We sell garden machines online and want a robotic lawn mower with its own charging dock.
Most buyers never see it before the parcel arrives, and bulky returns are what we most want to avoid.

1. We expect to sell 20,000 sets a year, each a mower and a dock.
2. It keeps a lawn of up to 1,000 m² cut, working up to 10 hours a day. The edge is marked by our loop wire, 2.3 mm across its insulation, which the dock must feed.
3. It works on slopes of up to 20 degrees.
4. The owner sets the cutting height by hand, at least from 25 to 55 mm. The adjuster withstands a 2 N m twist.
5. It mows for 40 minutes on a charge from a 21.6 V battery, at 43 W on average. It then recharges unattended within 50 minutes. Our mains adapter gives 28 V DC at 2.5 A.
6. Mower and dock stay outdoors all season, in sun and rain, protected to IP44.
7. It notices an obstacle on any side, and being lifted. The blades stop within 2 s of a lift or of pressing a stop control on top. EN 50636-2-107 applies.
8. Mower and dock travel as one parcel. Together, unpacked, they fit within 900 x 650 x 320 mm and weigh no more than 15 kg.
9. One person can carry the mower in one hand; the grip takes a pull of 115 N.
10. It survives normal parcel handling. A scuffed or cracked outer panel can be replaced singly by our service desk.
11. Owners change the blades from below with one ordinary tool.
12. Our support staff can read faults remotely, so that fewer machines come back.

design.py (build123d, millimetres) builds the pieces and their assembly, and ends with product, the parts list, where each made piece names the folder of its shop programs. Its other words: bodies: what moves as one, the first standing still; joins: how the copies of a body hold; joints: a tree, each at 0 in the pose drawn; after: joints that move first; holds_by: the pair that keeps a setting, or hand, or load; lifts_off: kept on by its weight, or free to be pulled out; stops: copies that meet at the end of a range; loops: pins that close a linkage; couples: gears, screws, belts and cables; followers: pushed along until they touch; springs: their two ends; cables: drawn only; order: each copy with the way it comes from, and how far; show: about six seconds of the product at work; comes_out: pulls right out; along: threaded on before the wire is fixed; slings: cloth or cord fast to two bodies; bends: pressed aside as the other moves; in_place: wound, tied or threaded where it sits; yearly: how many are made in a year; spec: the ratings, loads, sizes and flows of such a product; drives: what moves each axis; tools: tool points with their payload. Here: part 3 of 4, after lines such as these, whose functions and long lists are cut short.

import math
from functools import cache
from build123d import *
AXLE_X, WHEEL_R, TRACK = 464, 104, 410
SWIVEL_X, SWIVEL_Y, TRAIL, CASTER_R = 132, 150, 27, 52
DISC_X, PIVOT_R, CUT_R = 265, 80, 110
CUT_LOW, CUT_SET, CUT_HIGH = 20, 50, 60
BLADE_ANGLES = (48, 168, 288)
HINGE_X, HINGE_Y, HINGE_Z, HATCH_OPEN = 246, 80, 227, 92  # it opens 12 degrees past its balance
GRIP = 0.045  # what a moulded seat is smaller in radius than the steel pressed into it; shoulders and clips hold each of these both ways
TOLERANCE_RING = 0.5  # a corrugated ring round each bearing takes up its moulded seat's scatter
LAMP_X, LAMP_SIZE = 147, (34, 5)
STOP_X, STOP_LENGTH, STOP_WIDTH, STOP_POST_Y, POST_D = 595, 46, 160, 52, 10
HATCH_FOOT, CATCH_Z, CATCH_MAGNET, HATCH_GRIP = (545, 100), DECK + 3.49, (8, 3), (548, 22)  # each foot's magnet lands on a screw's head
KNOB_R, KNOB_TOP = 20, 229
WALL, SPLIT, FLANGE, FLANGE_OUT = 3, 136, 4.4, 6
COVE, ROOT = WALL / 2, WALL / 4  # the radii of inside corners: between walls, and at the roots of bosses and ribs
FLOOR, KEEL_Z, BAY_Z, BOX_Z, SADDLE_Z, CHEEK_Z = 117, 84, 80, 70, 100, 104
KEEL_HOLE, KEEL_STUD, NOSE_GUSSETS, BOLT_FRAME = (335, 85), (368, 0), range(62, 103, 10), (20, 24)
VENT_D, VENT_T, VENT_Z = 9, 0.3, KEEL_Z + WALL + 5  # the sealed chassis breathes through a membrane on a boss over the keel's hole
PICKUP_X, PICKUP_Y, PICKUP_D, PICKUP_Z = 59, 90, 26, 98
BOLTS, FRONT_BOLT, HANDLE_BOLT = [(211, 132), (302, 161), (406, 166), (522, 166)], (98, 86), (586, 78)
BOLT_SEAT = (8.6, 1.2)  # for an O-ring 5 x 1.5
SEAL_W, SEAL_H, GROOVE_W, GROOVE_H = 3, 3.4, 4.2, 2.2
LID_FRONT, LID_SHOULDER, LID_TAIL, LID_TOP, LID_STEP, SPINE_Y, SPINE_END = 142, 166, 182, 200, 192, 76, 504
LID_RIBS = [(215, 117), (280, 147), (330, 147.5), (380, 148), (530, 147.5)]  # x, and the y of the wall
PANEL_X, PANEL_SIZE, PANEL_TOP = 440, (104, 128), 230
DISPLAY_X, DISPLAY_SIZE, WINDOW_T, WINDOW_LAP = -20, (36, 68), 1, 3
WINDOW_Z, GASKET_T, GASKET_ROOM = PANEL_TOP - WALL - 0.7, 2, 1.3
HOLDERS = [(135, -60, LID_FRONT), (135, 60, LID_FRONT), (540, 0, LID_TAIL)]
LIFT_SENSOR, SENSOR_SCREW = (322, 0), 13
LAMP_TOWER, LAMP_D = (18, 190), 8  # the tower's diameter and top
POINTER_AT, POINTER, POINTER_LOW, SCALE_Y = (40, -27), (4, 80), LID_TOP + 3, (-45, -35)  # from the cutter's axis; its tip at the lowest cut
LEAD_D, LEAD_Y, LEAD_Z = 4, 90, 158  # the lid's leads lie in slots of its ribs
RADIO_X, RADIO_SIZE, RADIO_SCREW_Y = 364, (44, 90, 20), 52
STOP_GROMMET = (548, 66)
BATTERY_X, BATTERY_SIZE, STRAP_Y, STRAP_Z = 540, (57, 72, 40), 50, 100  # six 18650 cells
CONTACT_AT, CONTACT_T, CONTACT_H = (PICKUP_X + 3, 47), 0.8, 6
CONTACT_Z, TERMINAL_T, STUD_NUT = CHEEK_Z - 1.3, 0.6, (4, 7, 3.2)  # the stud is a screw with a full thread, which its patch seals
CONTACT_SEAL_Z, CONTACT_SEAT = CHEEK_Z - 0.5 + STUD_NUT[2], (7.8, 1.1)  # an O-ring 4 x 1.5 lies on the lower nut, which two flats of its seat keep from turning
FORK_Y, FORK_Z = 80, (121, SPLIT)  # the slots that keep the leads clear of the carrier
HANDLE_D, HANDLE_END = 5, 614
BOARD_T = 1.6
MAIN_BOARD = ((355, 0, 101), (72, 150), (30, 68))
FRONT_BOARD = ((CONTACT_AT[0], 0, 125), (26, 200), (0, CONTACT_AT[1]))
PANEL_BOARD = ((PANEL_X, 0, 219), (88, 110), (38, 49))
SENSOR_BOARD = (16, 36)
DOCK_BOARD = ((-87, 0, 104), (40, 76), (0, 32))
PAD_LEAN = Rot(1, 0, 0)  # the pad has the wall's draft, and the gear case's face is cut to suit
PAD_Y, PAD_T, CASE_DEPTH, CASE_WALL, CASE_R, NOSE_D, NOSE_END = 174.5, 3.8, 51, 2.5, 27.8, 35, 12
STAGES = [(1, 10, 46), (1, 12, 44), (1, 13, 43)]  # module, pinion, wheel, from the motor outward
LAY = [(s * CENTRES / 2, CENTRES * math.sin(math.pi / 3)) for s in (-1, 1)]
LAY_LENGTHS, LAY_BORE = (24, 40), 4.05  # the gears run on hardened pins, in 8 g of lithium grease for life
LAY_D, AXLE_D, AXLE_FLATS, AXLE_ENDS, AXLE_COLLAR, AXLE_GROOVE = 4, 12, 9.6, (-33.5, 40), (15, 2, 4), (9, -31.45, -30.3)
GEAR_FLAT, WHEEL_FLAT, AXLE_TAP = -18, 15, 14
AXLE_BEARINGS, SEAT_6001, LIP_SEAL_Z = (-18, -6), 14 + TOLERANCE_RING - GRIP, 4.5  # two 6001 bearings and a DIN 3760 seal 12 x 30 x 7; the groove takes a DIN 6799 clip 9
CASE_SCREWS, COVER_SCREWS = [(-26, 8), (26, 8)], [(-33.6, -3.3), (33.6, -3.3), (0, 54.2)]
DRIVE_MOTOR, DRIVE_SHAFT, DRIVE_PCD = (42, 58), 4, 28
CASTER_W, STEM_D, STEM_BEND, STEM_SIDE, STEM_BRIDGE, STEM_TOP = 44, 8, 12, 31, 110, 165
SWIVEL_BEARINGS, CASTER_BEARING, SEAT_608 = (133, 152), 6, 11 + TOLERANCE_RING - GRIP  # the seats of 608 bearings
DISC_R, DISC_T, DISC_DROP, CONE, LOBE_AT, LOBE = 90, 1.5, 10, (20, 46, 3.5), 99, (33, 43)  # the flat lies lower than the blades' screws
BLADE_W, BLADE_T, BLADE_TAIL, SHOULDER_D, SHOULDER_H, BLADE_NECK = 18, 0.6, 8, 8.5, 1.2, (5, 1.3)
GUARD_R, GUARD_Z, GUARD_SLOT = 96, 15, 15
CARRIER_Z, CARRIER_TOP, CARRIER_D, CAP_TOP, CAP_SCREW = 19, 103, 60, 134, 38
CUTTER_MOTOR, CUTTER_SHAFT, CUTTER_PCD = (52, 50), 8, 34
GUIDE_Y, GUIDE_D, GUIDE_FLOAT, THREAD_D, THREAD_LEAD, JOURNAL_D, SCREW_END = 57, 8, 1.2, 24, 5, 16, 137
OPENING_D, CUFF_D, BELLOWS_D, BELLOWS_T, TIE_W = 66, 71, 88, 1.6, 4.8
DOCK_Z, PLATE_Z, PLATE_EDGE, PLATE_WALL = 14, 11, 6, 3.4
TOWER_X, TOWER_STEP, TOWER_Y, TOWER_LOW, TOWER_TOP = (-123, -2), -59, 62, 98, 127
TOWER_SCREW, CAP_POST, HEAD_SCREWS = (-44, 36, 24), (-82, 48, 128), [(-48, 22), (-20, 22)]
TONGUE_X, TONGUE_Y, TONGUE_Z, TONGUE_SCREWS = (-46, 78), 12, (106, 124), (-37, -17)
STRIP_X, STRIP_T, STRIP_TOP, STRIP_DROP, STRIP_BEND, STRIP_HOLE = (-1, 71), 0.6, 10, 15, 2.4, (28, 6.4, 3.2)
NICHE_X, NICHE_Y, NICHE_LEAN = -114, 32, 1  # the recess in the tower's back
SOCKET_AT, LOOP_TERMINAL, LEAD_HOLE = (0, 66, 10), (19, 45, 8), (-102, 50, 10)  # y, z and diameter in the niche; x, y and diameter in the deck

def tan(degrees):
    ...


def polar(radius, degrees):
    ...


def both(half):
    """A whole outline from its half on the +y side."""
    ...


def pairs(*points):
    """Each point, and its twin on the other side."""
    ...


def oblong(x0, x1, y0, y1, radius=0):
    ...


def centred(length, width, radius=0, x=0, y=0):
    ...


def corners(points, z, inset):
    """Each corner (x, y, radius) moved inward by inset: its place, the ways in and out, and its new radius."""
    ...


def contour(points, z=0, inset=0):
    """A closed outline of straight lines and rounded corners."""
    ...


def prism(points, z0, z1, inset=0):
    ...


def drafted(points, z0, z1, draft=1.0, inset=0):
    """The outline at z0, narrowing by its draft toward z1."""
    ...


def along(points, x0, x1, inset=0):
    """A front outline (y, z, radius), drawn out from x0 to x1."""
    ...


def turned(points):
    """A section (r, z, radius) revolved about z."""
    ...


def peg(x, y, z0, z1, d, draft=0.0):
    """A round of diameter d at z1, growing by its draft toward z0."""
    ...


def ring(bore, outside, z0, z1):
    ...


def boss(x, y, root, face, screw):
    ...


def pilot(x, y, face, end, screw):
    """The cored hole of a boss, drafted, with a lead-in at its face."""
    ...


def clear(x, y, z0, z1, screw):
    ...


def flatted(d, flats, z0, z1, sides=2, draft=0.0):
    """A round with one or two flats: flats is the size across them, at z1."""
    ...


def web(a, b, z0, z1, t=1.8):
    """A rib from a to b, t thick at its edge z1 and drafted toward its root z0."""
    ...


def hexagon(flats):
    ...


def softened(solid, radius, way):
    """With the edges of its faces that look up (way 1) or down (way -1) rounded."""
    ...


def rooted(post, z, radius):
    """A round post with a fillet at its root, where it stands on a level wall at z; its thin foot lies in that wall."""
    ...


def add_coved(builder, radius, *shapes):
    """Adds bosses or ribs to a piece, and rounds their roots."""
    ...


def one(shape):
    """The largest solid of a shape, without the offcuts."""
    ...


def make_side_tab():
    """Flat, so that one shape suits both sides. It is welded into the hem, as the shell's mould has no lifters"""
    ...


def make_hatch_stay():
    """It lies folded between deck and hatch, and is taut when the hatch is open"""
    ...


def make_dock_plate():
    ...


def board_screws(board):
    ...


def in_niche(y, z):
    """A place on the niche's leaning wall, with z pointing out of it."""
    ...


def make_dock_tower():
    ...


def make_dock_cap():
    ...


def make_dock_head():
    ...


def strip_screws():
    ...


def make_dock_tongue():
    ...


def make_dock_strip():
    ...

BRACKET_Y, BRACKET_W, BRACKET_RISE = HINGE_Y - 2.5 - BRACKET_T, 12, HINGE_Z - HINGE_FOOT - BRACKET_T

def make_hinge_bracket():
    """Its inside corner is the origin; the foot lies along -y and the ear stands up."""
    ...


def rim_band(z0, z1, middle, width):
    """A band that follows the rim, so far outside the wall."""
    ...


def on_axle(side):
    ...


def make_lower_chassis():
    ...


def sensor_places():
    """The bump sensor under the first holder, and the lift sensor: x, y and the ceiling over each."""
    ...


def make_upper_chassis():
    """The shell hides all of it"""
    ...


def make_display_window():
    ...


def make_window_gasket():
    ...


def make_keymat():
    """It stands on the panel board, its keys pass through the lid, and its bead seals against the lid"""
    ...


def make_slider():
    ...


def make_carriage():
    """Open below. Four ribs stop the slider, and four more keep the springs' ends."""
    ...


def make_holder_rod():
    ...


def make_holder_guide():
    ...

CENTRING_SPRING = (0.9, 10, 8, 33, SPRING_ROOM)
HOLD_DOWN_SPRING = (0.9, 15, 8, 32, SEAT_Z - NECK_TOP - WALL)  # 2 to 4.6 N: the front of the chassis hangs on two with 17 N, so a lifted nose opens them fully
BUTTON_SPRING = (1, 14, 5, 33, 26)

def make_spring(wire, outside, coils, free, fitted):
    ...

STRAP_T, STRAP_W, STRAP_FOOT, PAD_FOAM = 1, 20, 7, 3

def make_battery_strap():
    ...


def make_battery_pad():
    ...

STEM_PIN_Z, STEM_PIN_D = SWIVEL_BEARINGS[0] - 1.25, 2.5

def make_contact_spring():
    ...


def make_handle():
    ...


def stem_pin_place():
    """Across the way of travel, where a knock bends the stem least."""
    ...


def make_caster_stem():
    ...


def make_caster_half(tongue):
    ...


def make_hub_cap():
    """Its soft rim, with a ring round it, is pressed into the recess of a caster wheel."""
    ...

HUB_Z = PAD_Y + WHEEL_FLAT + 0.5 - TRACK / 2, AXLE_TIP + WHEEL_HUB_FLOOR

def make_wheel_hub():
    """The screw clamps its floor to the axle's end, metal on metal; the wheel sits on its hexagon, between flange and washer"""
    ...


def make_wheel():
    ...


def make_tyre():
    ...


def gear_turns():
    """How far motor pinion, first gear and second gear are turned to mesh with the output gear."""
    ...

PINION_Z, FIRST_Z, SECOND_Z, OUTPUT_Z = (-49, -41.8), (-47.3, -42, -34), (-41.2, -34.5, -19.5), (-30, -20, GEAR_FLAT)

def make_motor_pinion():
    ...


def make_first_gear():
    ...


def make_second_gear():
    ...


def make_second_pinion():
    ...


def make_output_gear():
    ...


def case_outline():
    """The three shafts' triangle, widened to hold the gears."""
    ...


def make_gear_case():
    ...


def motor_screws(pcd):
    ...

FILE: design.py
def make_gear_cover():
    face, flare = -CASE_DEPTH, CASE_DEPTH * tan(0.6)
    with BuildPart() as cover:
        add([prism(case_outline(), face - WALL, face, -flare), *(peg(x, y, face - WALL, face, 7) for x, y in COVER_SCREWS)])
        add(prism(case_outline(), face - 1, face + 2, CASE_WALL - flare + 0.15).cut(prism(case_outline(), face - 2, face + 3, CASE_WALL + 1.2)))
        add([peg(x, y, face - 1, z - 0.3, 7.6, 1) for (x, y), z in zip(LAY, (FIRST_Z[0], SECOND_Z[0]))])
        add([peg(0, 0, face - 4, face + 1, 16.1), *(peg(x, y, -30, face - 0.02, LAY_D + 0.02, 0.65) for x, y in LAY),
             *(clear(x, y, face - 4, face + 1, 2.9) for x, y in COVER_SCREWS + motor_screws(DRIVE_PCD))], mode=Mode.SUBTRACT)
    return one(cover.part)


def axle_section():
    (z0, z1), (collar, c0, c1), (groove, g0, g1), r = AXLE_ENDS, AXLE_COLLAR, AXLE_GROOVE, AXLE_D / 2
    return [(0, z0), (r - 0.5, z0), (r, z0 + 0.5), (r, g0), (groove / 2, g0), (groove / 2, g1), (r, g1), (r, c0), (collar / 2, c0), (collar / 2, c1), (r, c1), (r, z1 - 0.5), (r - 0.5, z1),
            (3, z1), (3, z1 - AXLE_TAP), (2.5, z1 - AXLE_TAP), (2.5, z1 - AXLE_TAP - 3), (0, z1 - AXLE_TAP - 4.5)]


def make_axle():
    with BuildPart() as axle:
        add(turned(axle_section()))
        add([prism(oblong(-9, 9, side * AXLE_FLATS / 2, side * 9), *span) for side in (-1, 1) for span in ((AXLE_ENDS[0] - 1, GEAR_FLAT), (WHEEL_FLAT, AXLE_ENDS[1] + 1))], mode=Mode.SUBTRACT)
    return axle.part


# ---- Cutter
DISC_HOLES = [(0, 0, 5.5), *((*polar(14, a), 4.2) for a in BLADE_ANGLES)]
DISC_SQUARES = [[(*tuple(Vector(x, y).rotate(Axis.Z, a))[:2], r) for x, y, r in centred(BLADE_NECK[0] + 0.2, BLADE_NECK[0] + 0.2, 0.3, PIVOT_R)] for a in BLADE_ANGLES]
DISC_TOP, HUB_TOP, HUB_D, HUB_COLLAR, HUB_FLOOR, DISC_SCREW_HOLE = CONE[2] + DISC_T, CARRIER_Z - 0.6, 37, 15, 2, 5.2


def disc_form(top, radius, bottom=-20):
    """All that lies under the disc's upper face (top 1) or its lower face (top 0)."""
    base, lift = -DISC_DROP - DISC_T, top * DISC_T
    cone = [(-99, CONE[2]), (CONE[0], CONE[2], 5), (CONE[1], base, 6), (150, base)]
    lobe = [(-99, -DISC_T - 0.1), (LOBE[0], -DISC_T - 0.1, 4), (LOBE[1] + 3, base - 1.8), (LOBE[1] + 4, base - 3)]
    shapes = []
    for line in (cone, lobe):
        section = Face(contour([*line, (line[-1][0], bottom - 5), (-99, bottom - 5)], 0, -lift)) & Face(contour(oblong(0, 140, bottom, 20)))
        shapes.append(Solid.revolve(section.faces()[0].rotate(Axis.X, 90), 360, Axis.Z))
    return one(shapes[0].fuse(*(Pos(*polar(LOBE_AT, a)) * shapes[1] for a in BLADE_ANGLES)) & peg(0, 0, bottom - 1, 30, 2 * radius))


def make_disc():
    with BuildPart() as disc:
        add(disc_form(1, DISC_R))
        add(disc_form(0, DISC_R + 5, -25), mode=Mode.SUBTRACT)
        add([peg(x, y, -20, 20, d) for x, y, d in DISC_HOLES] + [prism(square, -20, 20) for square in DISC_SQUARES], mode=Mode.SUBTRACT)
    return one(disc.part)


def hub_bore(z0, z1):
    return flatted(CUTTER_SHAFT + 0.06, CUTTER_SHAFT - 0.94, z0, z1, 1)


def make_disc_hub():
    """The screw clamps its floor to the end of the motor's shaft, with 4 N m. Three pegs drive the disc; its collar turns in the guard as a labyrinth"""
    with BuildPart() as hub:
        add([peg(0, 0, DISC_TOP, DISC_TOP + 3, HUB_D), peg(0, 0, DISC_TOP + 1, HUB_TOP, HUB_COLLAR)])
        add([peg(x, y, DISC_TOP + 0.1, DISC_TOP - 1.4, 3.7, 6) for x, y, _ in DISC_HOLES[-3:]])
        add([hub_bore(DISC_TOP + HUB_FLOOR, 30), peg(0, 0, 0, 30, DISC_SCREW_HOLE)], mode=Mode.SUBTRACT)
    return hub.part


BLADE_TIP = math.sqrt(CUT_R**2 - (BLADE_W / 2) ** 2) - PIVOT_R
BLADE, BLADE_BEVEL = oblong(-BLADE_TAIL, BLADE_TIP, -BLADE_W / 2, BLADE_W / 2, 0.5), 20


def make_blade():
    """It hides above the disc"""
    edge = BLADE_W / 2
    with BuildPart() as blade:
        add(prism(BLADE, 0, BLADE_T))
        add(peg(0, 0, -1, 1, SHOULDER_D + 0.3), mode=Mode.SUBTRACT)
        add([along([(side * edge, 0.1), (side * (edge - 3), 0.1 + 3 * tan(BLADE_BEVEL)), (side * (edge + 1), 2), (side * (edge + 1), 0.1)], -20, 40) for side in (-1, 1)], mode=Mode.SUBTRACT)
    return blade.part


BLADE_SCREW = [(0, -10), (2.1, -10), (2.5, -9.5), (2.5, 0), (SHOULDER_D / 2, 0), (SHOULDER_D / 2, SHOULDER_H), (6.2, SHOULDER_H), (6.5, SHOULDER_H + 0.3), (6.5, SHOULDER_H + 1.6), (5.9, SHOULDER_H + 2.2), (0, SHOULDER_H + 2.2)]


def make_blade_screw():
    """Its square neck sits in the disc, so that one spanner from below undoes its nut"""
    side, length = BLADE_NECK
    with BuildPart() as screw:
        add([turned(BLADE_SCREW), prism(centred(side, side), -length, 0)])
    return screw.part


def make_guard():
    """Through the slot in its rear edge a blade's screw lifts out, with the disc in place."""
    z, holes = GUARD_Z, motor_screws(CUTTER_PCD)
    with BuildPart() as guard:
        add(turned([(8.4, z - 5), (10.4, z - 5), (10.6, z - 1), (GUARD_R - 4, z - 1, 2), (GUARD_R - 2.4, z - 7), (GUARD_R, z - 7), (GUARD_R - 2, z + 1.6, 4), (8.2, z + 1.6)]))
        add([ring(CARRIER_D - 7, CARRIER_D - 3, z + 1, CARRIER_Z), *(peg(x, y, z + 1, CARRIER_Z, 8.6, 1) for x, y in holes[2:])])
        add([*(peg(x, y, z - 2, z + 5, 9.4) for x, y in holes[:2]), *(peg(x, y, z - 2, z + 5, 4.4) for x, y in holes[2:]), guard_slot()], mode=Mode.SUBTRACT)
    return one(guard.part)


def guard_slot(grow=0.0):
    return drafted(oblong(PIVOT_R - GUARD_SLOT / 2, GUARD_R + 9, -GUARD_SLOT / 2, GUARD_SLOT / 2, 7), GUARD_Z - 8, GUARD_Z + 3, -3, -grow)


def carrier_form(inset):
    return peg(0, 0, CARRIER_TOP + inset, CARRIER_Z + inset * 1.2, CARRIER_D - 2 * inset, 0.8)


def cap_screws():
    return pairs((-CAP_SCREW, CAP_SCREW), (CAP_SCREW, CAP_SCREW))


def make_carrier():
    with BuildPart() as carrier:
        add(prism(centred(92, 92, 8), CARRIER_TOP - WALL, CARRIER_TOP))
        add_coved(carrier, ROOT, ring(CUFF_D - 4.4, CUFF_D, CARRIER_TOP - 11, CARRIER_TOP - 1), *(boss(x, y, CARRIER_TOP - 1, CARRIER_TOP - 11, 3.5) for x, y in cap_screws()))
        add(rooted(softened(carrier_form(0), 1.2, -1), CARRIER_TOP - WALL, 1.2))
        add([softened(carrier_form(2.5), 1.25, -1), peg(0, 0, 0, 30, 20.1), ring(44.4, 49.8, CARRIER_Z + WALL - 1.5, CARRIER_Z + WALL + 1),
             *(peg(x, y, 0, 30, 4.4) for x, y in motor_screws(CUTTER_PCD)), *(pilot(x, y, CARRIER_TOP, CARRIER_TOP - 12, 3.5) for x, y in cap_screws())], mode=Mode.SUBTRACT)
    return one(carrier.part)


CUTTER_LEAD = 22  # the motor's lead is laid into a slot of the cap, which ends here
THREAD_DEPTH, NUT_Z, NUT_TURN = 2.5, CAP_TOP - 7, 330


def helical(section, z, degrees=360):
    """A section (r, z) swept up a right-handed helix of the thread's lead."""
    path = Wire([Edge.make_helix(THREAD_LEAD, THREAD_LEAD * degrees / 360, THREAD_D / 2)])
    return Pos(0, 0, z) * Solid.sweep(Face(contour(section)).rotate(Axis.X, 90), path, is_frenet=True)


def thread_section(play, outer):
    """The groove of Tr24 x 5, less this play on every side."""
    root = THREAD_D / 2 - THREAD_DEPTH + play
    half = [(r, THREAD_LEAD / 4 - play + (r - THREAD_D / 2 + THREAD_DEPTH / 2) * tan(15)) for r in (root, outer)]
    return both(half)


GUIDE_WAIST, POINTER_Z = (CARRIER_TOP + CAP_TOP - 5) / 2, POINTER_LOW - POINTER[1] - CUT_LOW
POINTER_BORE, POINTER_BOSS = POINTER[0] + 0.1, 12  # the pointer is bonded in, and stands on the carrier's flange


def make_carrier_cap():
    """It slides on one rod in a round bore, and on the other in a slot, which takes up the pitch's scatter and swelling."""
    z, r, slot = CARRIER_TOP, THREAD_D / 2 + 0.2, centred(GUIDE_D + 0.2, GUIDE_D + 0.2 + GUIDE_FLOAT, GUIDE_D / 2, 0, GUIDE_Y)
    with BuildPart() as cap:
        add([prism(centred(92, 92, 8), z, z + WALL), prism(centred(17, 2 * GUIDE_Y + 17, 8), z, z + WALL)])
        add_coved(cap, COVE, peg(0, 0, z + 1, CAP_TOP, THREAD_D + 5.6, 0.7), *(peg(x, y, z + 1, CAP_TOP - 5, GUIDE_D + 5, 0.7) for x, y in pairs((0, GUIDE_Y))))
        add_coved(cap, ROOT, peg(*POINTER_AT, z + 1, z + POINTER_BOSS, POINTER[0] + 4, 0.7))
        add([web((0, side * 14), (0, side * (GUIDE_Y - 5)), z + 1, z + 14) for side in (-1, 1)] + [ring(CARRIER_D - 7.4, CARRIER_D - 3.4, z - 2, z + 1)])
        add([turned([(0, z - 3), (r + 0.35, z - 3), (r, NUT_Z + 2.5), (r + 0.1, CAP_TOP + 1), (0, CAP_TOP + 1)]), drafted(oblong(CUTTER_LEAD - 2.4, 60, -2.4, 2.4, 2.3), z - 2.1, z + 4, -0.7),
             peg(0, -GUIDE_Y, z - 1, CAP_TOP, GUIDE_D + 0.2), *(drafted(slot, GUIDE_WAIST, end, -0.6) for end in (z - 1, CAP_TOP)),
             peg(*POINTER_AT, z - 1, z + POINTER_BOSS, POINTER_BORE), peg(*POINTER_AT, z + POINTER_BOSS + 0.5, z + POINTER_BOSS - 0.5, POINTER_BORE, 45),
             *(clear(x, y, z - 1, z + 4, 3.5) for x, y in cap_screws())], mode=Mode.SUBTRACT)
        add(helical(thread_section(0.15, r + 0.8), NUT_Z, NUT_TURN))  # under one turn, so that it leaves a straight mould
    return one(cap.part)


KNOB_SEAT, KNOB_STUB = LID_TOP + 7, (10.4, 8, 12)  # its height; the stub's diameter, flats and length


def height_screw_cores():
    """The hollow from below, and the hole for the knob's screw from above."""
    r = THREAD_D / 2 - THREAD_DEPTH - 2
    hollow = turned([(0, SCREW_END - 1), (r + 0.3, SCREW_END - 1), (r - 0.4, LID_TOP - 7), (5.5, LID_TOP - 4), (5.35, KNOB_SEAT - 3), (0, KNOB_SEAT - 3)])
    return [hollow, pilot(0, 0, KNOB_SEAT + KNOB_STUB[2], KNOB_SEAT - 0.5, 4.2)]


def make_height_screw():
    """Its thread locks itself."""
    ceiling, collar, r, (d, flats, length) = LID_TOP - WALL, CUT_HIGH + CAP_TOP, THREAD_D / 2, KNOB_STUB
    groove, start = helical(thread_section(0, r + 0.5), 0), CUT_SET + NUT_Z - 9 * THREAD_LEAD
    with BuildPart() as screw:
        add(Rot(0, 0, 90) * turned([(0, SCREW_END), (r - THREAD_DEPTH - 0.4, SCREW_END), (r, SCREW_END + THREAD_DEPTH + 0.4), (r, collar), (0, collar)]))
        for turn in range(13):
            add(Pos(0, 0, start + turn * THREAD_LEAD) * groove, mode=Mode.SUBTRACT)
        add(turned([(0, collar), (r + 1, collar), (r + 3, collar + 0.2), (r + 3, ceiling - 0.5), (JOURNAL_D / 2 + 1.5, ceiling - 0.3), (JOURNAL_D / 2, ceiling - 0.3), (JOURNAL_D / 2, KNOB_SEAT - 0.6), (JOURNAL_D / 2 - 0.6, KNOB_SEAT), (0, KNOB_SEAT)]))
        add(flatted(d, flats, KNOB_SEAT, KNOB_SEAT + length, draft=0.7))
        add(height_screw_cores(), mode=Mode.SUBTRACT)
    return one(screw.part)


def knob_form(inset):
    flutes = [(*polar(KNOB_R + (1.6 if k % 2 == 0 else -2.6), 18 * k), 4) for k in range(20)]
    return drafted(flutes, KNOB_SEAT + 1 - inset, KNOB_TOP - inset, 1.5, inset)


def make_knob():
    d, flats, length = KNOB_STUB
    with BuildPart() as knob:
        add(knob_form(0))
        add(softened(knob_form(2.2), 1.1, 1), mode=Mode.SUBTRACT)
        add_coved(knob, 1.1, peg(0, 0, KNOB_TOP - 1, KNOB_SEAT, 15.4, 0.7))
        add([web(polar(7, a), polar(11.5, a), KNOB_TOP - 1, KNOB_SEAT, 1.6) for a in range(0, 360, 60)])
        add([flatted(d + 0.1, flats + 0.1, KNOB_SEAT - 1, KNOB_SEAT + length + 0.2, draft=0.7), clear(0, 0, KNOB_SEAT, KNOB_TOP, 4.2), peg(0, 0, KNOB_TOP + 1, KNOB_SEAT + length + 2.7, 10.4, 1)], mode=Mode.SUBTRACT)
        # One tick for each millimetre of height, the first longer
        add([Rot(0, 0, 360 * k / THREAD_LEAD + 90) * prism(oblong(11 if k else 7, 15, -0.5, 0.5), KNOB_TOP - 0.4, KNOB_TOP + 1) for k in range(THREAD_LEAD)], mode=Mode.SUBTRACT)
    return one(knob.part)


BELLOWS_LENGTH = CUT_SET + CARRIER_TOP - WALL - KEEL_Z - WALL


def bellows_line(offset):
    """Its inner face, moved outward by offset: two cuffs, which are stretched on, and three folds."""
    r, fold = CUFF_D / 2 - 0.73, (BELLOWS_LENGTH - 18) / 6
    line = [(r, -1), *((BELLOWS_D / 2 - BELLOWS_T if k % 2 else r, 9 + k * fold) for k in range(7)), (r, BELLOWS_LENGTH + 1)]
    spots = [c[0] for c in corners([*line, (0, line[-1][1]), (0, -1)], 0, -offset)][:len(line)]
    return [(p.X, min(max(p.Y, 0), BELLOWS_LENGTH)) for p in spots]


def make_bellows():
    with BuildPart() as bellows:
        add(turned(bellows_line(0) + bellows_line(BELLOWS_T)[::-1]))
    return bellows.part


# ---- Circuit boards, bare
def board_holes(board):
    (x0, y0, _), _, _ = board
    return [(x - x0, y - y0) for x, y in board_screws(board)]


SENSOR = ((0, 0, 0), SENSOR_BOARD, (0, SENSOR_SCREW))


def make_board(board, hole=3.2):
    with BuildPart() as laminate:
        with BuildSketch():
            RectangleRounded(*board[1], 2)
            with Locations(board_holes(board)):
                Circle(hole / 2, mode=Mode.SUBTRACT)
        extrude(amount=BOARD_T)
    return laminate.part


def make_main_board():
    return make_board(MAIN_BOARD)


def make_front_board():
    return make_board(FRONT_BOARD, 4.3)


def make_panel_board():
    return make_board(PANEL_BOARD)


def make_sensor_board():
    return make_board(SENSOR)


def make_dock_board():
    return make_board(DOCK_BOARD)


# ---- Standard parts and bought units
def cross_recess(top, d):
    return [drafted(centred(*size), top + 0.1, top - 0.45 * d, 4) for size in ((d, 0.24 * d), (0.24 * d, d))]


def make_tapping(d, length):
    with BuildPart() as screw:
        add(turned([(0, -length), (0.1 * d, -length), (d / 2, 0.8 * d - length), (d / 2, 0), (0.95 * d, 0), (0.95 * d, 0.48 * d), (0.62 * d, 0.83 * d), (0, 0.83 * d)]))
        add(cross_recess(0.83 * d, d), mode=Mode.SUBTRACT)
    return screw.part


def shank(d, length):
    return [(0, -length), (0.39 * d, -length), (d / 2, 0.12 * d - length), (d / 2, 0)]


def make_pan_screw(d, length, head, height):
    with BuildPart() as screw:
        add(turned([*shank(d, length), (head / 2, 0), (head / 2, 0.45 * height), (0.3 * head, height), (0, height)]))
        add(cross_recess(height, d), mode=Mode.SUBTRACT)
    return screw.part


def make_button_screw(d, length, head, height, key):
    with BuildPart() as screw:
        add(turned([*shank(d, length), (head / 2, 0), (head / 2, 0.15 * height), (0.45 * head, 0.4 * height), (0.26 * head, height), (0, height)]))
        add(prism(hexagon(key), 1, height + 1), mode=Mode.SUBTRACT)
    return screw.part


def make_hex_screw(d, length, flats, height, flange=0):
    with BuildPart() as screw:
        add([turned([*shank(d, length), (0, 0)]), prism(hexagon(flats), 0, height), *([peg(0, 0, 0, 1, flange)] if flange else [])])
    return screw.part


def make_nut(d, flats, height, insert=0):
    with BuildPart() as nut:
        add([prism(hexagon(flats), 0, height), *([peg(0, 0, height, height + insert, 0.85 * flats, 12)] if insert else [])])
        add(peg(0, 0, -1, 20, d), mode=Mode.SUBTRACT)
    return nut.part


def make_ring(bore, outside, height):
    with BuildPart() as part:
        add(ring(bore, outside, 0, height))
    return part.part


def make_round(d, height, chamfer=0.3):
    with BuildPart() as part:
        add(turned([(0, 0), (d / 2 - chamfer, 0), (d / 2, chamfer), (d / 2, height - chamfer), (d / 2 - chamfer, height), (0, height)]))
    return part.part


def make_e_clip(groove, outside, t):
    with BuildPart() as clip:
        add(ring(groove, outside, 0, t))
        add(prism([(0, -0.42 * groove), (outside, -0.6 * groove), (outside, 0.6 * groove), (0, 0.42 * groove)], -1, 2), mode=Mode.SUBTRACT)
    return clip.part


def make_o_ring(bore, cord):
    with BuildPart() as o_ring:
        Torus((bore + cord) / 2, cord / 2)
    return o_ring.part


def make_lip_seal():
    with BuildPart() as seal:
        add(turned([(15.15, 0), (15.23, 7), (7.5, 7), (AXLE_D / 2 - 0.25, 3), (AXLE_D / 2 - 0.25, 2.4), (8.5, 2), (9, 5.5), (13.4, 5.5), (13.4, 0)]))
    return seal.part


def make_grommet(bore):
    with BuildPart() as grommet:
        add(turned([(bore / 2, 1.5), (7.5, 1.5), (7.5, 0), (5.5, 0), (5.5, -WALL), (6.3, -WALL), (5.3, -WALL - 1.5), (bore / 2, -WALL - 1.5)]))
    return grommet.part


def make_chassis_seal():
    middle = SPLIT - GROOVE_H / 2
    with BuildPart() as seal:
        add(rim_band(middle - SEAL_H / 2, middle + SEAL_H / 2, 1.5, SEAL_W))
    return seal.part


def make_stator(size, shaft, pcd, screw, spigot):
    """A brushless motor's case with its winding; its face is z = 0 and its shaft points up."""
    r, length = size[0] / 2, size[1]
    with BuildPart() as stator:
        add(turned([(shaft / 2 + 0.1, 2), (spigot / 2, 2), (spigot / 2, 0), (r - 1, 0), (r, -1), (r, 1 - length), (r - 1, -length), (0, -length), (0, 3 - length), (shaft / 2 + 0.1, 3 - length),
                    (shaft / 2 + 0.1, 10 - length), (r / 2 + 0.4, 10 - length), (r / 2 + 0.4, -10), (shaft / 2 + 0.1, -10)]))
        add([peg(x, y, -8, 1, screw) for x, y in motor_screws(pcd)], mode=Mode.SUBTRACT)
    return stator.part


def make_rotor(size, shaft, reach, flat, flat_from, tap=0):
    r, length = size[0] / 2, size[1]
    with BuildPart() as rotor:
        add([peg(0, 0, 3.2 - length, flat_from, shaft), peg(0, 0, 10.2 - length, -10.2, r), flatted(shaft, shaft - flat, flat_from, reach, 1)])
        if tap:
            add(peg(0, 0, reach - 12, reach + 1, tap), mode=Mode.SUBTRACT)
    return rotor.part


def make_battery():
    """Six 18650 cells in two layers, in a holder with the protection board on top."""
    length, width, height = BATTERY_SIZE
    with BuildPart() as pack:
        add([Pos(i * 19, 0, 9.6 + k * 18.2) * Rot(90, 0, 0) * peg(0, 0, -33, 33, 18.4) for i in (-1, 0, 1) for k in (0, 1)])
        add([prism(centred(length, 5, 1, 0, side * (width / 2 - 2.5)), 0, height) for side in (-1, 1)] + [prism(centred(length - 6, width - 4), height - 3.6, height)])
        add([prism(centred(5, width - 4, 0, side * (length / 2 - 2.5)), 0, 5) for side in (-1, 1)])
    return pack.part


def make_radio():
    length, width, height = RADIO_SIZE
    with BuildPart() as radio:
        add([prism(centred(length, width, 4), 3 - height, 3), prism(centred(14, 2 * RADIO_SCREW_Y + 10, 4), -1.6, 0)])
        add([clear(x, y, -3, 1, 2.9) for x, y in pairs((0, RADIO_SCREW_Y))], mode=Mode.SUBTRACT)
    return radio.part


def make_display():
    with BuildPart() as display:
        add(prism(centred(*DISPLAY_SIZE, 2), 0, WINDOW_Z - PANEL_BOARD[0][2] - BOARD_T))
    return display.part


def make_panel_fitting(d, flange, depth, bore):
    """The case of a snap-in switch or socket, for a wall of the usual thickness."""
    with BuildPart() as case:
        add(turned([(0, -depth), (d / 2 - 0.4, -depth), (d / 2 - 0.4, -WALL - 5), (d / 2 + 0.4, -WALL - 0.1), (d / 2, -WALL - 0.1), (d / 2, 0), (flange / 2, 0), (flange / 2, 2), (d / 2, 3), (bore / 2, 3), (bore / 2, -8), (0, -8)]))
    return case.part


def make_snap_in(d, head, height, depth, cross_hole=0):
    """A lamp or a push terminal for a wall of the usual thickness; the terminal takes the wire across its head."""
    with BuildPart() as case:
        add(turned([(0, -depth), (d / 2 - 0.4, -depth), (d / 2 - 0.4, -WALL - 5), (d / 2 + 0.4, -WALL - 0.1), (d / 2, -WALL - 0.1), (d / 2, 0), (head / 2, 0), (head / 2, height, 1.5), (0, height)]))
        if cross_hole:
            add(Pos(0, 0, height / 2) * Rot(0, 90, 0) * peg(0, 0, -head, 0, cross_hole), mode=Mode.SUBTRACT)
    return case.part


def make_sealed_plug():
    """It is pushed over the barrel of the stop switch."""
    with BuildPart() as boot:
        add(turned([(0, -9), (3, -9), (3.6, -1), (7, -1), (7, 6), (5.25, 6), (5.25, 0), (0, 0)]))
    return boot.part


def make_ring_terminal(bore, outside):
    """Its barrel points along x."""
    with BuildPart() as terminal:
        add([peg(0, 0, 0, TERMINAL_T, outside), prism(oblong(0, outside / 2 + 3, -1.4, 1.4), 0, TERMINAL_T), Pos(0, 0, 1.7) * Rot(0, 90, 0) * peg(0, 0, outside / 2 + 2, outside / 2 + 8, 3.2)])
        add(peg(0, 0, -1, 2, bore), mode=Mode.SUBTRACT)
    return terminal.part


def make_cable_tie():
    r = CUFF_D / 2 + BELLOWS_T - 1
    with BuildPart() as tie:
        add([ring(2 * r, 2 * r + 2.6, 0, TIE_W), prism(oblong(-r - 5, -r - 0.6, -3.5, 3.5), 0, TIE_W)])
    return tie.part


def make_clevis_pin():
    with BuildPart() as pin:
        add(turned([(0, -1), (3, -1), (3, 0), (2, 0), (2, 6.8), (1.6, 6.8), (1.6, 7.45), (2, 7.45), (2, 8.5), (1.5, 9), (0, 9)]))
    return pin.part


# ---- Places
MOWER = Pos(0, 0, DOCK_Z)
CUTTER = MOWER * Pos(DISC_X, 0, CUT_SET)
DOWN = Rot(180, 0, 0)
SIDES = {"left": -1, "right": 1}
UNITS = [MOWER * on_axle(side) for side in SIDES.values()]
SWIVELS = [MOWER * Pos(SWIVEL_X, side * SWIVEL_Y) for side in SIDES.values()]
CASTERS = [swivel * Pos(TRAIL, 0, CASTER_R) * Rot(-90, 0, 0) for swivel in SWIVELS]
POCKETS = [MOWER * Pos(*holder) for holder in HOLDERS]
PIVOTS = [CUTTER * Rot(0, 0, a) * Pos(PIVOT_R, 0) for a in BLADE_ANGLES]
HINGES = [MOWER * Pos(HINGE_X, 0) * Rot(0, 0, a) * Pos(0, BRACKET_Y) for a in (180, 0)]
MOTOR_FACE = Pos(0, 0, -CASE_DEPTH - WALL)
CUTTER_FACE = CUTTER * Pos(0, 0, CARRIER_Z + WALL) * DOWN
TREAD = Pos(0, 0, TRACK / 2 - PAD_Y)
SENSOR_Z = [(x, y, z - 7 - BOARD_T) for x, y, z in sensor_places()]
TERMINAL_Z = FRONT_BOARD[0][2] + BOARD_T + STUD_NUT[2]

# Sockets on the main board, and under the panel board, from their centres
SOCKETS = {"left motor": (29, -42), "right motor": (29, 42), "battery": (29, 0), "cutter": (-30, 0), "charge": (-29, 57), "front": (-29, -48), "lid": (-29, 36)}
LID_SOCKETS = {"main": (12, 0), "bump": (-20, -42), "lift": (-24, -20), "radio": (-24, 20), "lamp": (-20, 42), "stop": (30, 34)}
LID_CORES = ["CLOSED", "POWER_KEY", "+5V", "GND", "+3V3", "PANEL_TX", "PANEL_RX", "RADIO_TX", "RADIO_RX", "START"]


def spot(x, y, z):
    """A point of the mower, in the dock."""
    return [x, y, z + DOCK_Z]


def copies(*names):
    """Copies by name and numbers: "Axle 1 2" is Axle-1 and Axle-2, a name alone its first copy."""
    found = []
    for name in names:
        words = name.split()
        numbers = [word for word in words if word.isdigit()]
        found += [f"{' '.join(words[:len(words) - len(numbers)])}-{n}" for n in numbers or [1]]
    return found


def run(name, count, first=1):
    return f"{name} {' '.join(str(first + k) for k in range(count))}"


def put(names, way, travel):
    return {"put": copies(*names) if isinstance(names, list) else [names] if names[0] == "@" else copies(names), "from": list(way), "travel": travel}


def led(name, *path):
    return {"put": [name] if name[0] == "@" else copies(name), "path": [list(move) for move in path]}


def first(name):
    return {"put": copies(name)}


def lead(d, finish, *points):
    """A cable through points of the mower (x, y, z), on the chassis unless a body is named; its two ends give their directions."""
    named = [p if isinstance(p[0], str) else ("chassis", *p) for p in points]
    places = [Vector(p[1:4]) for p in named]
    ways = [Vector(p[4]) if len(p) > 4 else (places[min(k + 1, len(named) - 1)] - places[max(k - 1, 0)]).normalized() for k, p in enumerate(named)]
    return {"d": d, "finish": finish, "through": [[p[0], list(place) if p[0] == "dock" else spot(*place), list(way)] for p, place, way in zip(named, places, ways)]}


def plug(name, rise=0):
    (x, y, z), (dx, dy) = MAIN_BOARD[0], SOCKETS[name]
    return x + dx, y + dy, z + BOARD_T + 1 + rise, (0, 0, -1)


def fork(side, rise):
    return DISC_X, side * FORK_Y, FORK_Z[0] + rise, (1, 0, 0)


def lid_plug(name, drop=0):
    (x, y, z), (dx, dy) = PANEL_BOARD[0], LID_SOCKETS[name]
    return x + dx, y + dy, z - 1 - drop, UNDER


def lid_run(side):
    """Forward under the lid's shoulder, through the slots of its ribs, and down under its step."""
    return [(404, side * 60, 163), *((x, side * LEAD_Y, LEAD_Z, AHEAD) for x, _ in LID_RIBS[3::-1]), (198, side * 87, 143), (184, side * 78, 132)]


def charge_lead(side):
    """From a contact's terminal along the right side, past the carrier, to the main board."""
    x, y, z, _ = plug("charge")
    rise = 1.6 + (side < 0) * 2.6
    nose = [(98, -34, 128), (135, 8, 123), (178, 44, 125)] if side < 0 else [(115, 44, 125), (175, 50, 122.6)]
    return [(CONTACT_AT[0] + 12, side * CONTACT_AT[1], TERMINAL_Z + 1.7, BEHIND), *nose, (228, 76, FORK_Z[0] + rise), fork(1, rise), (300, 76, FORK_Z[0] + rise + 2), (x, y + side * 1.25, z + 9, UNDER), (x, y + side * 1.25, z, UNDER)]


def docked(*points):
    return [("dock", *point) for point in points]


def niche_lead(y, z, side, socket, shift=0):
    """From the back of a fitting in the niche, up through the deck and down into a socket of the dock board."""
    (hx, hy, _), x, top = LEAD_HOLE, DOCK_BOARD[0][0] - 13, DOCK_BOARD[0][2] + BOARD_T + 1
    return docked((NICHE_X + 13, y, z, BEHIND), (-88 + shift, (y + side * hy) / 2, z + 12), (hx + shift, side * hy, TOWER_LOW - 8, UP), (hx + shift, side * hy, TOWER_LOW + 12, UP),
                  (x + shift, side * 37, 124 + shift, (0, -side, 0)), (x, socket + shift, top + 4, UNDER), (x, socket + shift, top, UNDER))


def loop_end(side):
    """From a terminal down the niche, and under tower and plate to the plate's end."""
    y, z, _ = LOOP_TERMINAL
    return [(NICHE_X - 3.5, side * y, z - 2, UNDER), (NICHE_X - 6, side * 10, 14), (NICHE_X + 4, side * 8, 1.3, BEHIND), (-60, side * 8, 1.3, BEHIND), (650, side * 8, 1.3, BEHIND)]


UP, UNDER, AHEAD, BEHIND = (0, 0, 1), (0, 0, -1), (-1, 0, 0), (1, 0, 0)

def drive_steps(n, side):
    out, back = (0, side, 0), (0, -side, 0)
    return [
        {"group": f"motor {n}", "steps": [first(f"Gear cover {n}"), put([f"Wheel stator {n}", f"Wheel rotor {n}"], back, 30), put(run("Motor screw", 4, 4 * n - 3), out, 20), put(f"Motor pinion {n}", out, 20)]},
        {"group": f"second gear {n}", "steps": [first(f"Second pinion {n}"), put(f"Second gear {n}", back, 10)]},
        {"group": f"drive {n}", "steps": [
            first(f"Gear case {n}"), put(f"Axle ring {2 * n}", out, 30), put(f"Axle ring {2 * n - 1}", back, 55),
            put([f"Axle bearing outer {2 * n}", f"Axle bearing inner {2 * n}"], out, 30), put([f"Axle bearing outer {2 * n - 1}", f"Axle bearing inner {2 * n - 1}"], back, 55),
            put(f"Axle {n}", out, 60), put(f"Lip seal {n}", out, 45), put(f"Output gear {n}", back, 45), led(f"Axle clip {n}", (0, 0, -12), (0, -side * 35, 0)),
            put([f"First pin {n}", f"Second pin {n}"], back, 50), put(f"@second gear {n}", back, 45), put(f"First gear {n}", back, 30), put(f"@motor {n}", back, 30),
            put(run("Gear cover screw", 3, 3 * n - 2), back, 20), put(f"Case seal {n}", out, 50), put(run("Bolt seal", 2, 2 * n + 1), out, 20)]}]


def caster_steps(n):
    return [
        {"group": f"caster wheel {n}", "steps": [
            first(f"Caster half {n}"), put(f"Caster lid {n}", (0, -1, 0), 20), put(f"Caster ring {2 * n}", (0, 1, 0), 20), put(f"Caster ring {2 * n - 1}", (0, -1, 0), 20),
            put([f"Caster bearing outer {2 * n}", f"Caster bearing inner {2 * n}"], (0, 1, 0), 20),
            put([f"Caster bearing outer {2 * n - 1}", f"Caster bearing inner {2 * n - 1}"], (0, -1, 0), 20)]},
        {"group": f"caster {n}", "steps": [
            first(f"Caster stem {n}"), put(f"Stem pin {n}", (0, -1, 0), 20), put(f"Hub cap {2 * n - 1}", (0, 1, 0), 45), put(f"Wheel retainer {2 * n - 1}", (0, 1, 0), 40),
            put(f"@caster wheel {n}", (0, 1, 0), 50), put(f"Wheel retainer {2 * n}", (0, 1, 0), 20), put(f"Hub cap {2 * n}", (0, 1, 0), 20)]}]


def moulded(folder, material, finish, **more):
    return {"folder": folder, "material": material, "finish": finish, **more}


def bought(name, finish, material, grams, **more):
    return {"bought": name, "finish": finish, "material": material, "grams": grams, **more}


def tapped(pcd, d, pitch):
    return [{"male": False, "d": d, "pitch": pitch, "from": [x, y, 0], "to": [x, y, -8]} for x, y in motor_screws(pcd)]


def rolled(travel, swivel):
    """The mower so far out of the dock, on its four wheels."""
    turns = {"wheel": math.degrees(travel / WHEEL_R), "caster": math.degrees(travel / CASTER_R) * math.cos(math.radians(swivel)), "swivel": swivel}
    return {"travel": travel, **{f"{side} {joint}": round(angle) for side in SIDES for joint, angle in turns.items()}}


def gear_joints(name, side):
    at = [list((MOWER * on_axle(side) * Pos(x, y, -40)).position) for x, y in [(0, 0), *LAY]]
    return [{"name": f"{name} {part}", "type": "hinge", "on": "chassis", "moves": f"{name} {part}", "at": place, "axis": [0, 1, 0]} for part, place in zip(("rotor", "first gear", "second gear"), at)]


def gear_couples(name, n):
    chain, meshes = ["rotor", "first gear", "second gear", "wheel"], [("Motor pinion", "First gear"), ("First gear", "Second gear"), ("Second pinion", "Output gear")]
    return [{"follows": f"{name} {chain[k]}", "drive": f"{name} {chain[k + 1]}", "ratio": -large / small, "between": [f"{gear}-{n}" for gear in meshes[k]]} for k, (_, small, large) in enumerate(STAGES)][::-1]


if __name__ == "__main__":
    screw = cache(make_tapping)
    pinion_turn, first_turn, second_turn = gear_turns()
    rod, slider, guide, centring, hold_down, button_spring = make_holder_rod(), make_slider(), make_holder_guide(), make_spring(*CENTRING_SPRING), make_spring(*HOLD_DOWN_SPRING), make_spring(*BUTTON_SPRING)
    case, case_cover, axle, wheel, tyre, wheel_hub = make_gear_case(), make_gear_cover(), make_axle(), make_wheel(), make_tyre(), make_wheel_hub()
    carriage, stud_nut, blade_washer, loop_terminal = make_carriage(), make_nut(*STUD_NUT), make_ring(5.3, 10, 1), make_snap_in(LOOP_TERMINAL[2], 12, 8, 12, 3)
    pinion, first_gear, second_gear, second_pinion, output_gear = make_motor_pinion(), make_first_gear(), make_second_gear(), make_second_pinion(), make_output_gear()
    stator, rotor = make_stator(DRIVE_MOTOR, DRIVE_SHAFT, DRIVE_PCD, 3, 16), make_rotor(DRIVE_MOTOR, DRIVE_SHAFT, 12.5, 0.5, 5)
    big_outer, big_inner, small_outer, small_inner = make_ring(17.7, 28, 8), make_ring(12, 17.1, 8), make_ring(13.1, 22, 7), make_ring(8, 12.5, 7)
    stem, caster_half, caster_lid, retainer, stem_pin = make_caster_stem(), make_caster_half(False), make_caster_half(True), make_ring(STEM_D, 15, 1.2), make_round(STEM_PIN_D, 12)
    hub_cap, blade, blade_screw, blade_nut = make_hub_cap(), make_blade(), make_blade_screw(), make_nut(5, 8, 4.4, 1.6)
    bolt, handle_bolt, handle_washer = make_hex_screw(5, 20, 8, 4.5, 11), make_hex_screw(5, 25, 8, 4.5, 11), make_ring(5.3, 15, 2)
    big_ring, small_ring = (make_ring(d - 2 * GRIP, d + 2 * TOLERANCE_RING, width) for d, width in ((28, 8), (22, 7)))
    guide_rod, lip_seal, case_seal, bolt_seal, contact_seal = make_round(GUIDE_D, 100, 0.8), make_lip_seal(), make_o_ring(37, 2), make_o_ring(5, 1.5), make_o_ring(4, 1.5)
    (first_pin, second_pin), spacer = (make_round(LAY_D, length) for length in LAY_LENGTHS), make_ring(8.2, 11, SWIVEL_BEARINGS[1] - SWIVEL_BEARINGS[0] - 7)
    axle_clip, rod_clip, pin_clip, seat, button_clip, wheel_washer = make_e_clip(9, 18.5, 1.1), make_e_clip(7, 14, 0.9), make_e_clip(3.2, 7, 0.6), make_ring(8.4, 16, 1.6), make_ring(POST_D + 0.08, 18, 1.2), make_ring(6.4, 30, 1.5)
    m3, m4_short, m4_middle, m4_long = make_pan_screw(3, 8, 5.6, 2.4), *(make_pan_screw(4, length, 8, 3.1) for length in (8, 12, 40))
    wheel_screw, m4_nut, contact, coil, sensor_board = make_button_screw(6, 16, 10.5, 3.3, 4), make_nut(4, 7, 3.2, 1.8), make_contact_spring(), make_round(11, 22), make_sensor_board()
    side_tab, bracket, clevis_pin, grommet, strip = make_side_tab(), make_hinge_bracket(), make_clevis_pin(), make_grommet(6.8), make_dock_strip()
    m4_washer, terminal, strip_terminal, tie, stay, catch_magnet = make_ring(4.3, 9, 0.8), make_ring_terminal(4.3, 8), make_ring_terminal(3.2, 5.6), make_cable_tie(), make_hatch_stay(), make_round(*CATCH_MAGNET, 0.15)

    assembly = Compound(children=[
        make_dock_plate(),  # Dock plate-1
        make_dock_tower(),  # Dock tower-1
        make_dock_cap(),  # Dock cap-1
        make_dock_head(),  # Dock head-1
        make_dock_tongue(),  # Dock tongue-1
        *[Pos(sum(STRIP_X) / 2, 0, TONGUE_Z[1]) * Rot(0, 0, a) * Pos(0, TONGUE_Y) * strip for a in (180, 0)],  # Dock strip
        *[Pos(x, y, TONGUE_Z[1] + STRIP_T) * Rot(0, 0, 180) * strip_terminal for x, y in strip_screws()[:2]],  # Strip terminal
        *[Pos(x, y, TONGUE_Z[1] + STRIP_T + TERMINAL_T * (k < 2)) * screw(2.9, 9.5) for k, (x, y) in enumerate(strip_screws())],  # Strip screw
        *[Pos(x, 0, TONGUE_Z[0] + 2.4) * screw(4.2, 13) for x in TONGUE_SCREWS],  # Tongue screw
        *[Pos(x, y, z + WALL) * screw(4.2, 16) for x, y, z in pairs(TOWER_SCREW, *((*at, TOWER_TOP) for at in HEAD_SCREWS))],  # Dock screw
        *[Pos(x, y, z - WALL) * DOWN * screw(4.2, 16) for x, y, z in pairs(CAP_POST)],  # Dock screw
        Pos(*DOCK_BOARD[0]) * make_dock_board(),  # Dock board-1
        *[Pos(x, y, DOCK_BOARD[0][2] + BOARD_T) * screw(2.9, 8) for x, y in board_screws(DOCK_BOARD)],  # Dock board screw
        in_niche(*SOCKET_AT[:2]) * make_panel_fitting(SOCKET_AT[2], 13, 12, 5.6),  # Supply socket-1
        *[in_niche(side * LOOP_TERMINAL[0], LOOP_TERMINAL[1]) * loop_terminal for side in (-1, 1)],  # Loop terminal

        MOWER * make_lower_chassis(),  # Lower chassis-1
        MOWER * make_upper_chassis(),  # Upper chassis-1
        MOWER * make_chassis_seal(),  # Chassis seal-1
        MOWER * Pos(*KEEL_HOLE, VENT_Z) * make_round(VENT_D, VENT_T, 0.05),  # Vent membrane-1
        *[MOWER * Pos(x, y, z) * DOWN * bolt for x, y, z in pairs(*((x, y, SPLIT - FLANGE) for x, y in BOLTS), (*FRONT_BOLT, FLOOR))],  # Chassis bolt
        *[MOWER * Pos(x, y, FLOOR + BOLT_SEAT[1] / 2) * bolt_seal for x, y in pairs(FRONT_BOLT)],  # Bolt seal
        *[MOWER * Pos(x, y, SPLIT - FLANGE - HANDLE_D) * DOWN * handle_washer for x, y in pairs(HANDLE_BOLT)],  # Handle washer
        *[MOWER * Pos(x, y, SPLIT - FLANGE - HANDLE_D - 2) * DOWN * handle_bolt for x, y in pairs(HANDLE_BOLT)],  # Handle bolt
        MOWER * Pos(HANDLE_BOLT[0], 0, SPLIT - FLANGE - HANDLE_D / 2) * make_handle(),  # Handle-1
        MOWER * Pos(BATTERY_X, 0, BAY_Z + WALL) * make_battery(),  # Battery-1
        MOWER * Pos(BATTERY_X, 0, BAY_Z + WALL + BATTERY_SIZE[2]) * make_battery_pad(),  # Battery pad-1
        MOWER * Pos(BATTERY_X, 0, STRAP_Z) * make_battery_strap(),  # Battery strap-1
        *[MOWER * Pos(x, y, STRAP_Z + STRAP_T) * screw(4.2, 13) for x, y in pairs((BATTERY_X, STRAP_Y))],  # Strap screw
        MOWER * Pos(*MAIN_BOARD[0]) * make_main_board(),  # Main board-1
        MOWER * Pos(*FRONT_BOARD[0]) * make_front_board(),  # Front board-1
        MOWER * Pos(*PANEL_BOARD[0]) * make_panel_board(),  # Panel board-1
        *[MOWER * Pos(*place) * sensor_board for place in SENSOR_Z],  # Sensor board
        *[MOWER * Pos(x, y, MAIN_BOARD[0][2] + BOARD_T) * screw(2.9, 8) for x, y in board_screws(MAIN_BOARD)],  # Board screw
        *[MOWER * Pos(x, y, PANEL_BOARD[0][2]) * DOWN * screw(2.9, 8) for x, y in board_screws(PANEL_BOARD)],  # Board screw
        *[MOWER * Pos(x, y + side * SENSOR_SCREW, z) * DOWN * screw(2.9, 8) for x, y, z in SENSOR_Z for side in (-1, 1)],  # Board screw
        *[MOWER * Pos(x, y, LID_TOP - WALL - 8.6) * DOWN * screw(2.9, 8) for x, y in pairs((RADIO_X, RADIO_SCREW_Y))],  # Board screw
        MOWER * Pos(RADIO_X, 0, LID_TOP - WALL - 7) * make_radio(),  # Radio unit-1
        MOWER * Pos(PANEL_X + DISPLAY_X, 0, PANEL_BOARD[0][2] + BOARD_T) * make_display(),  # Display-1
        MOWER * Pos(PANEL_X + DISPLAY_X, 0, WINDOW_Z) * make_display_window(),  # Display window-1
        MOWER * Pos(PANEL_X + DISPLAY_X, 0, WINDOW_Z + WINDOW_T) * make_window_gasket(),  # Window gasket-1
        MOWER * Pos(PANEL_X, 0, PANEL_BOARD[0][2] + BOARD_T) * make_keymat(),  # Keymat-1
        *[MOWER * Pos(x, y, FRONT_BOARD[0][2] - 22) * coil for x, y in pairs((PICKUP_X, PICKUP_Y))],  # Pickup coil
        *[MOWER * Pos(x, y, CONTACT_Z) * m4_washer for x, y in pairs(CONTACT_AT)],  # Contact washer
        *[MOWER * Pos(x, y, CONTACT_Z - CONTACT_H / 2) * Rot(180 * (y < 0), 0, 0) * contact for x, y in pairs(CONTACT_AT)],  # Contact spring
        *[MOWER * Pos(x, y, CONTACT_Z - CONTACT_H) * DOWN * m4_long for x, y in pairs(CONTACT_AT)],  # Contact screw
        *[MOWER * Pos(x, y, CONTACT_SEAL_Z + CONTACT_SEAT[1] / 2) * contact_seal for x, y in pairs(CONTACT_AT)],  # Contact seal
        *[MOWER * Pos(x, y, top - STUD_NUT[2]) * stud_nut for top in (CONTACT_SEAL_Z, TERMINAL_Z) for x, y in pairs(CONTACT_AT)],  # Stud nut
        *[MOWER * Pos(x, y, TERMINAL_Z) * terminal for x, y in pairs(CONTACT_AT)],  # Contact terminal
        *[MOWER * Pos(x, y, TERMINAL_Z + TERMINAL_T) * m4_nut for x, y in pairs(CONTACT_AT)],  # Contact nut
        MOWER * Pos(*STOP_GROMMET, LID_SHOULDER) * make_grommet(3),  # Cable grommet-1
        MOWER * Pos(LAMP_X, 0, LAMP_TOWER[1]) * make_snap_in(LAMP_D, 11, 4, 14),  # Lamp-1

        *[unit * case for unit in UNITS],  # Gear case
        *[unit * case_cover for unit in UNITS],  # Gear cover
        *[unit * PAD_LEAN * Pos(0, 0, -0.75) * case_seal for unit in UNITS],  # Case seal
        *[unit * PAD_LEAN * Pos(x, y, -BOLT_SEAT[1] / 2) * bolt_seal for unit in UNITS for x, y in CASE_SCREWS],  # Bolt seal
        *[unit * Pos(x, y, PAD_T) * screw(4.2, 16) for unit in UNITS for x, y in CASE_SCREWS],  # Case screw
        *[unit * MOTOR_FACE * Pos(x, y) * DOWN * screw(2.9, 13) for unit in UNITS for x, y in COVER_SCREWS],  # Gear cover screw
        *[unit * MOTOR_FACE * stator for unit in UNITS],  # Wheel stator
        *[unit * MOTOR_FACE * Rot(0, 0, pinion_turn) * rotor for unit in UNITS],  # Wheel rotor
        *[unit * Pos(x, y, -CASE_DEPTH) * m3 for unit in UNITS for x, y in motor_screws(DRIVE_PCD)],  # Motor screw
        *[unit * Rot(0, 0, pinion_turn) * pinion for unit in UNITS],  # Motor pinion
        *[unit * Pos(*LAY[0]) * Rot(0, 0, first_turn) * first_gear for unit in UNITS],  # First gear
        *[unit * Pos(*LAY[1]) * Rot(0, 0, second_turn) * second_gear for unit in UNITS],  # Second gear
        *[unit * Pos(*LAY[1]) * Rot(0, 0, second_turn) * second_pinion for unit in UNITS],  # Second pinion
        *[unit * output_gear for unit in UNITS],  # Output gear
        *[unit * Pos(*LAY[0], -CASE_DEPTH) * first_pin for unit in UNITS],  # First pin
        *[unit * Pos(*LAY[1], -CASE_DEPTH) * second_pin for unit in UNITS],  # Second pin
        *[unit * axle for unit in UNITS],  # Axle
        *[unit * Pos(0, 0, AXLE_GROOVE[2] - 1.1) * Rot(0, 0, 90) * axle_clip for unit in UNITS],  # Axle clip
        *[unit * Pos(0, 0, z) * big_outer for unit in UNITS for z in AXLE_BEARINGS],  # Axle bearing outer
        *[unit * Pos(0, 0, z) * big_ring for unit in UNITS for z in AXLE_BEARINGS],  # Axle ring
        *[unit * Pos(0, 0, z) * big_inner for unit in UNITS for z in AXLE_BEARINGS],  # Axle bearing inner
        *[unit * Pos(0, 0, LIP_SEAL_Z) * lip_seal for unit in UNITS],  # Lip seal
        *[unit * TREAD * wheel_hub for unit in UNITS],  # Wheel hub
        *[unit * TREAD * wheel for unit in UNITS],  # Wheel
        *[unit * TREAD * tyre for unit in UNITS],  # Tyre
        *[unit * TREAD * Pos(0, 0, HUB_Z[1]) * wheel_washer for unit in UNITS],  # Wheel washer
        *[unit * TREAD * Pos(0, 0, HUB_Z[1] + 1.5) * wheel_screw for unit in UNITS],  # Wheel screw

        *[swivel * stem for swivel in SWIVELS],  # Caster stem
        *[swivel * stem_pin_place() * Pos(0, 0, -6) * stem_pin for swivel in SWIVELS],  # Stem pin
        *[swivel * Pos(0, 0, z) * small_outer for swivel in SWIVELS for z in SWIVEL_BEARINGS],  # Swivel bearing outer
        *[swivel * Pos(0, 0, z) * small_ring for swivel in SWIVELS for z in SWIVEL_BEARINGS],  # Swivel ring
        *[swivel * Pos(0, 0, z) * small_inner for swivel in SWIVELS for z in SWIVEL_BEARINGS],  # Swivel bearing inner
        *[swivel * Pos(0, 0, SWIVEL_BEARINGS[0] + 7) * spacer for swivel in SWIVELS],  # Swivel spacer
        *[swivel * Pos(0, 0, SWIVEL_BEARINGS[1] + 7) * retainer for swivel in SWIVELS],  # Stem retainer
        *[caster * caster_half for caster in CASTERS],  # Caster half
        *[caster * DOWN * caster_lid for caster in CASTERS],  # Caster lid
        *[caster * turn * hub_cap for caster in CASTERS for turn in (DOWN, Pos())],  # Hub cap
        *[caster * Pos(0, 0, z) * small_outer for caster in CASTERS for z in (-CASTER_BEARING - 7, CASTER_BEARING)],  # Caster bearing outer
        *[caster * Pos(0, 0, z) * small_ring for caster in CASTERS for z in (-CASTER_BEARING - 7, CASTER_BEARING)],  # Caster ring
        *[caster * Pos(0, 0, z) * small_inner for caster in CASTERS for z in (-CASTER_BEARING - 7, CASTER_BEARING)],  # Caster bearing inner
        *[caster * Pos(0, 0, z) * retainer for caster in CASTERS for z in (-CASTER_BEARING - 8.2, CASTER_BEARING + 7)],  # Wheel retainer

        *[MOWER * Pos(x, y, LID_TOP - WALL - 100) * guide_rod for x, y in pairs((DISC_X, GUIDE_Y))],  # Guide rod
        MOWER * Pos(DISC_X, 0, KEEL_Z + WALL) * make_bellows(),  # Bellows-1
        *[MOWER * Pos(DISC_X, 0, KEEL_Z + WALL + z) * tie for z in (0, BELLOWS_LENGTH - TIE_W)],  # Bellows tie
        MOWER * Pos(DISC_X, 0) * make_height_screw(),  # Height screw-1
        MOWER * Pos(DISC_X, 0, LID_TOP + 5.6) * make_o_ring(JOURNAL_D, 2),  # Knob seal-1
        MOWER * Pos(DISC_X, 0) * make_knob(),  # Knob-1
        MOWER * Pos(DISC_X, 0, KNOB_SEAT + KNOB_STUB[2] + 2.7) * screw(4.2, 13),  # Knob screw-1
        CUTTER * make_carrier(),  # Carrier-1
        CUTTER * make_carrier_cap(),  # Carrier cap-1
        *[CUTTER * Pos(x, y, CARRIER_TOP + WALL) * screw(3.5, 13) for x, y in cap_screws()],  # Cap screw
        CUTTER * Pos(*POINTER_AT, POINTER_Z) * make_round(*POINTER, 0.5),  # Height pointer-1
        MOWER * Pos(DISC_X, 0, LID_TOP) * Pos(*POINTER_AT) * make_grommet(POINTER[0] - 0.9),  # Pointer grommet-1
        CUTTER_FACE * make_stator(CUTTER_MOTOR, CUTTER_SHAFT, CUTTER_PCD, 4, 20),  # Cutter stator-1
        CUTTER * Pos(0, 0, CARRIER_Z + WALL - 0.75) * make_o_ring(45, 2),  # Cutter seal-1
        CUTTER_FACE * Rot(0, 0, 180) * make_rotor(CUTTER_MOTOR, CUTTER_SHAFT, CARRIER_Z + WALL - DISC_TOP - HUB_FLOOR, 1, CARRIER_Z + WALL - HUB_TOP - 1, 5),  # Cutter rotor-1
        *[CUTTER * Pos(x, y, CARRIER_Z) * DOWN * m4_short for x, y in motor_screws(CUTTER_PCD)[:2]],  # Cutter screw
        CUTTER * make_guard(),  # Guard-1
        *[CUTTER * Pos(x, y, GUARD_Z - 1) * DOWN * m4_middle for x, y in motor_screws(CUTTER_PCD)[2:]],  # Guard screw
        CUTTER * make_disc_hub(),  # Disc hub-1
        CUTTER * make_disc(),  # Disc-1
        CUTTER * Pos(0, 0, CONE[2] - 1.2) * make_ring(5.3, 15, 1.2),  # Disc washer-1
        CUTTER * Pos(0, 0, CONE[2] - 1.2) * DOWN * make_hex_screw(5, 12, 8, 3.5),  # Disc screw-1
        *[pivot * blade for pivot in PIVOTS],  # Blade
        *[pivot * Pos(0, 0, -0.1) * blade_screw for pivot in PIVOTS],  # Blade screw
        *[pivot * Pos(0, 0, -DISC_T - 0.1) * DOWN * blade_washer for pivot in PIVOTS],  # Blade washer
        *[pivot * Pos(0, 0, -DISC_T - 1.1) * DOWN * blade_nut for pivot in PIVOTS],  # Blade nut

        *[pocket * carriage for pocket in POCKETS],  # Carriage
        *[pocket * slider for pocket in POCKETS],  # Slider
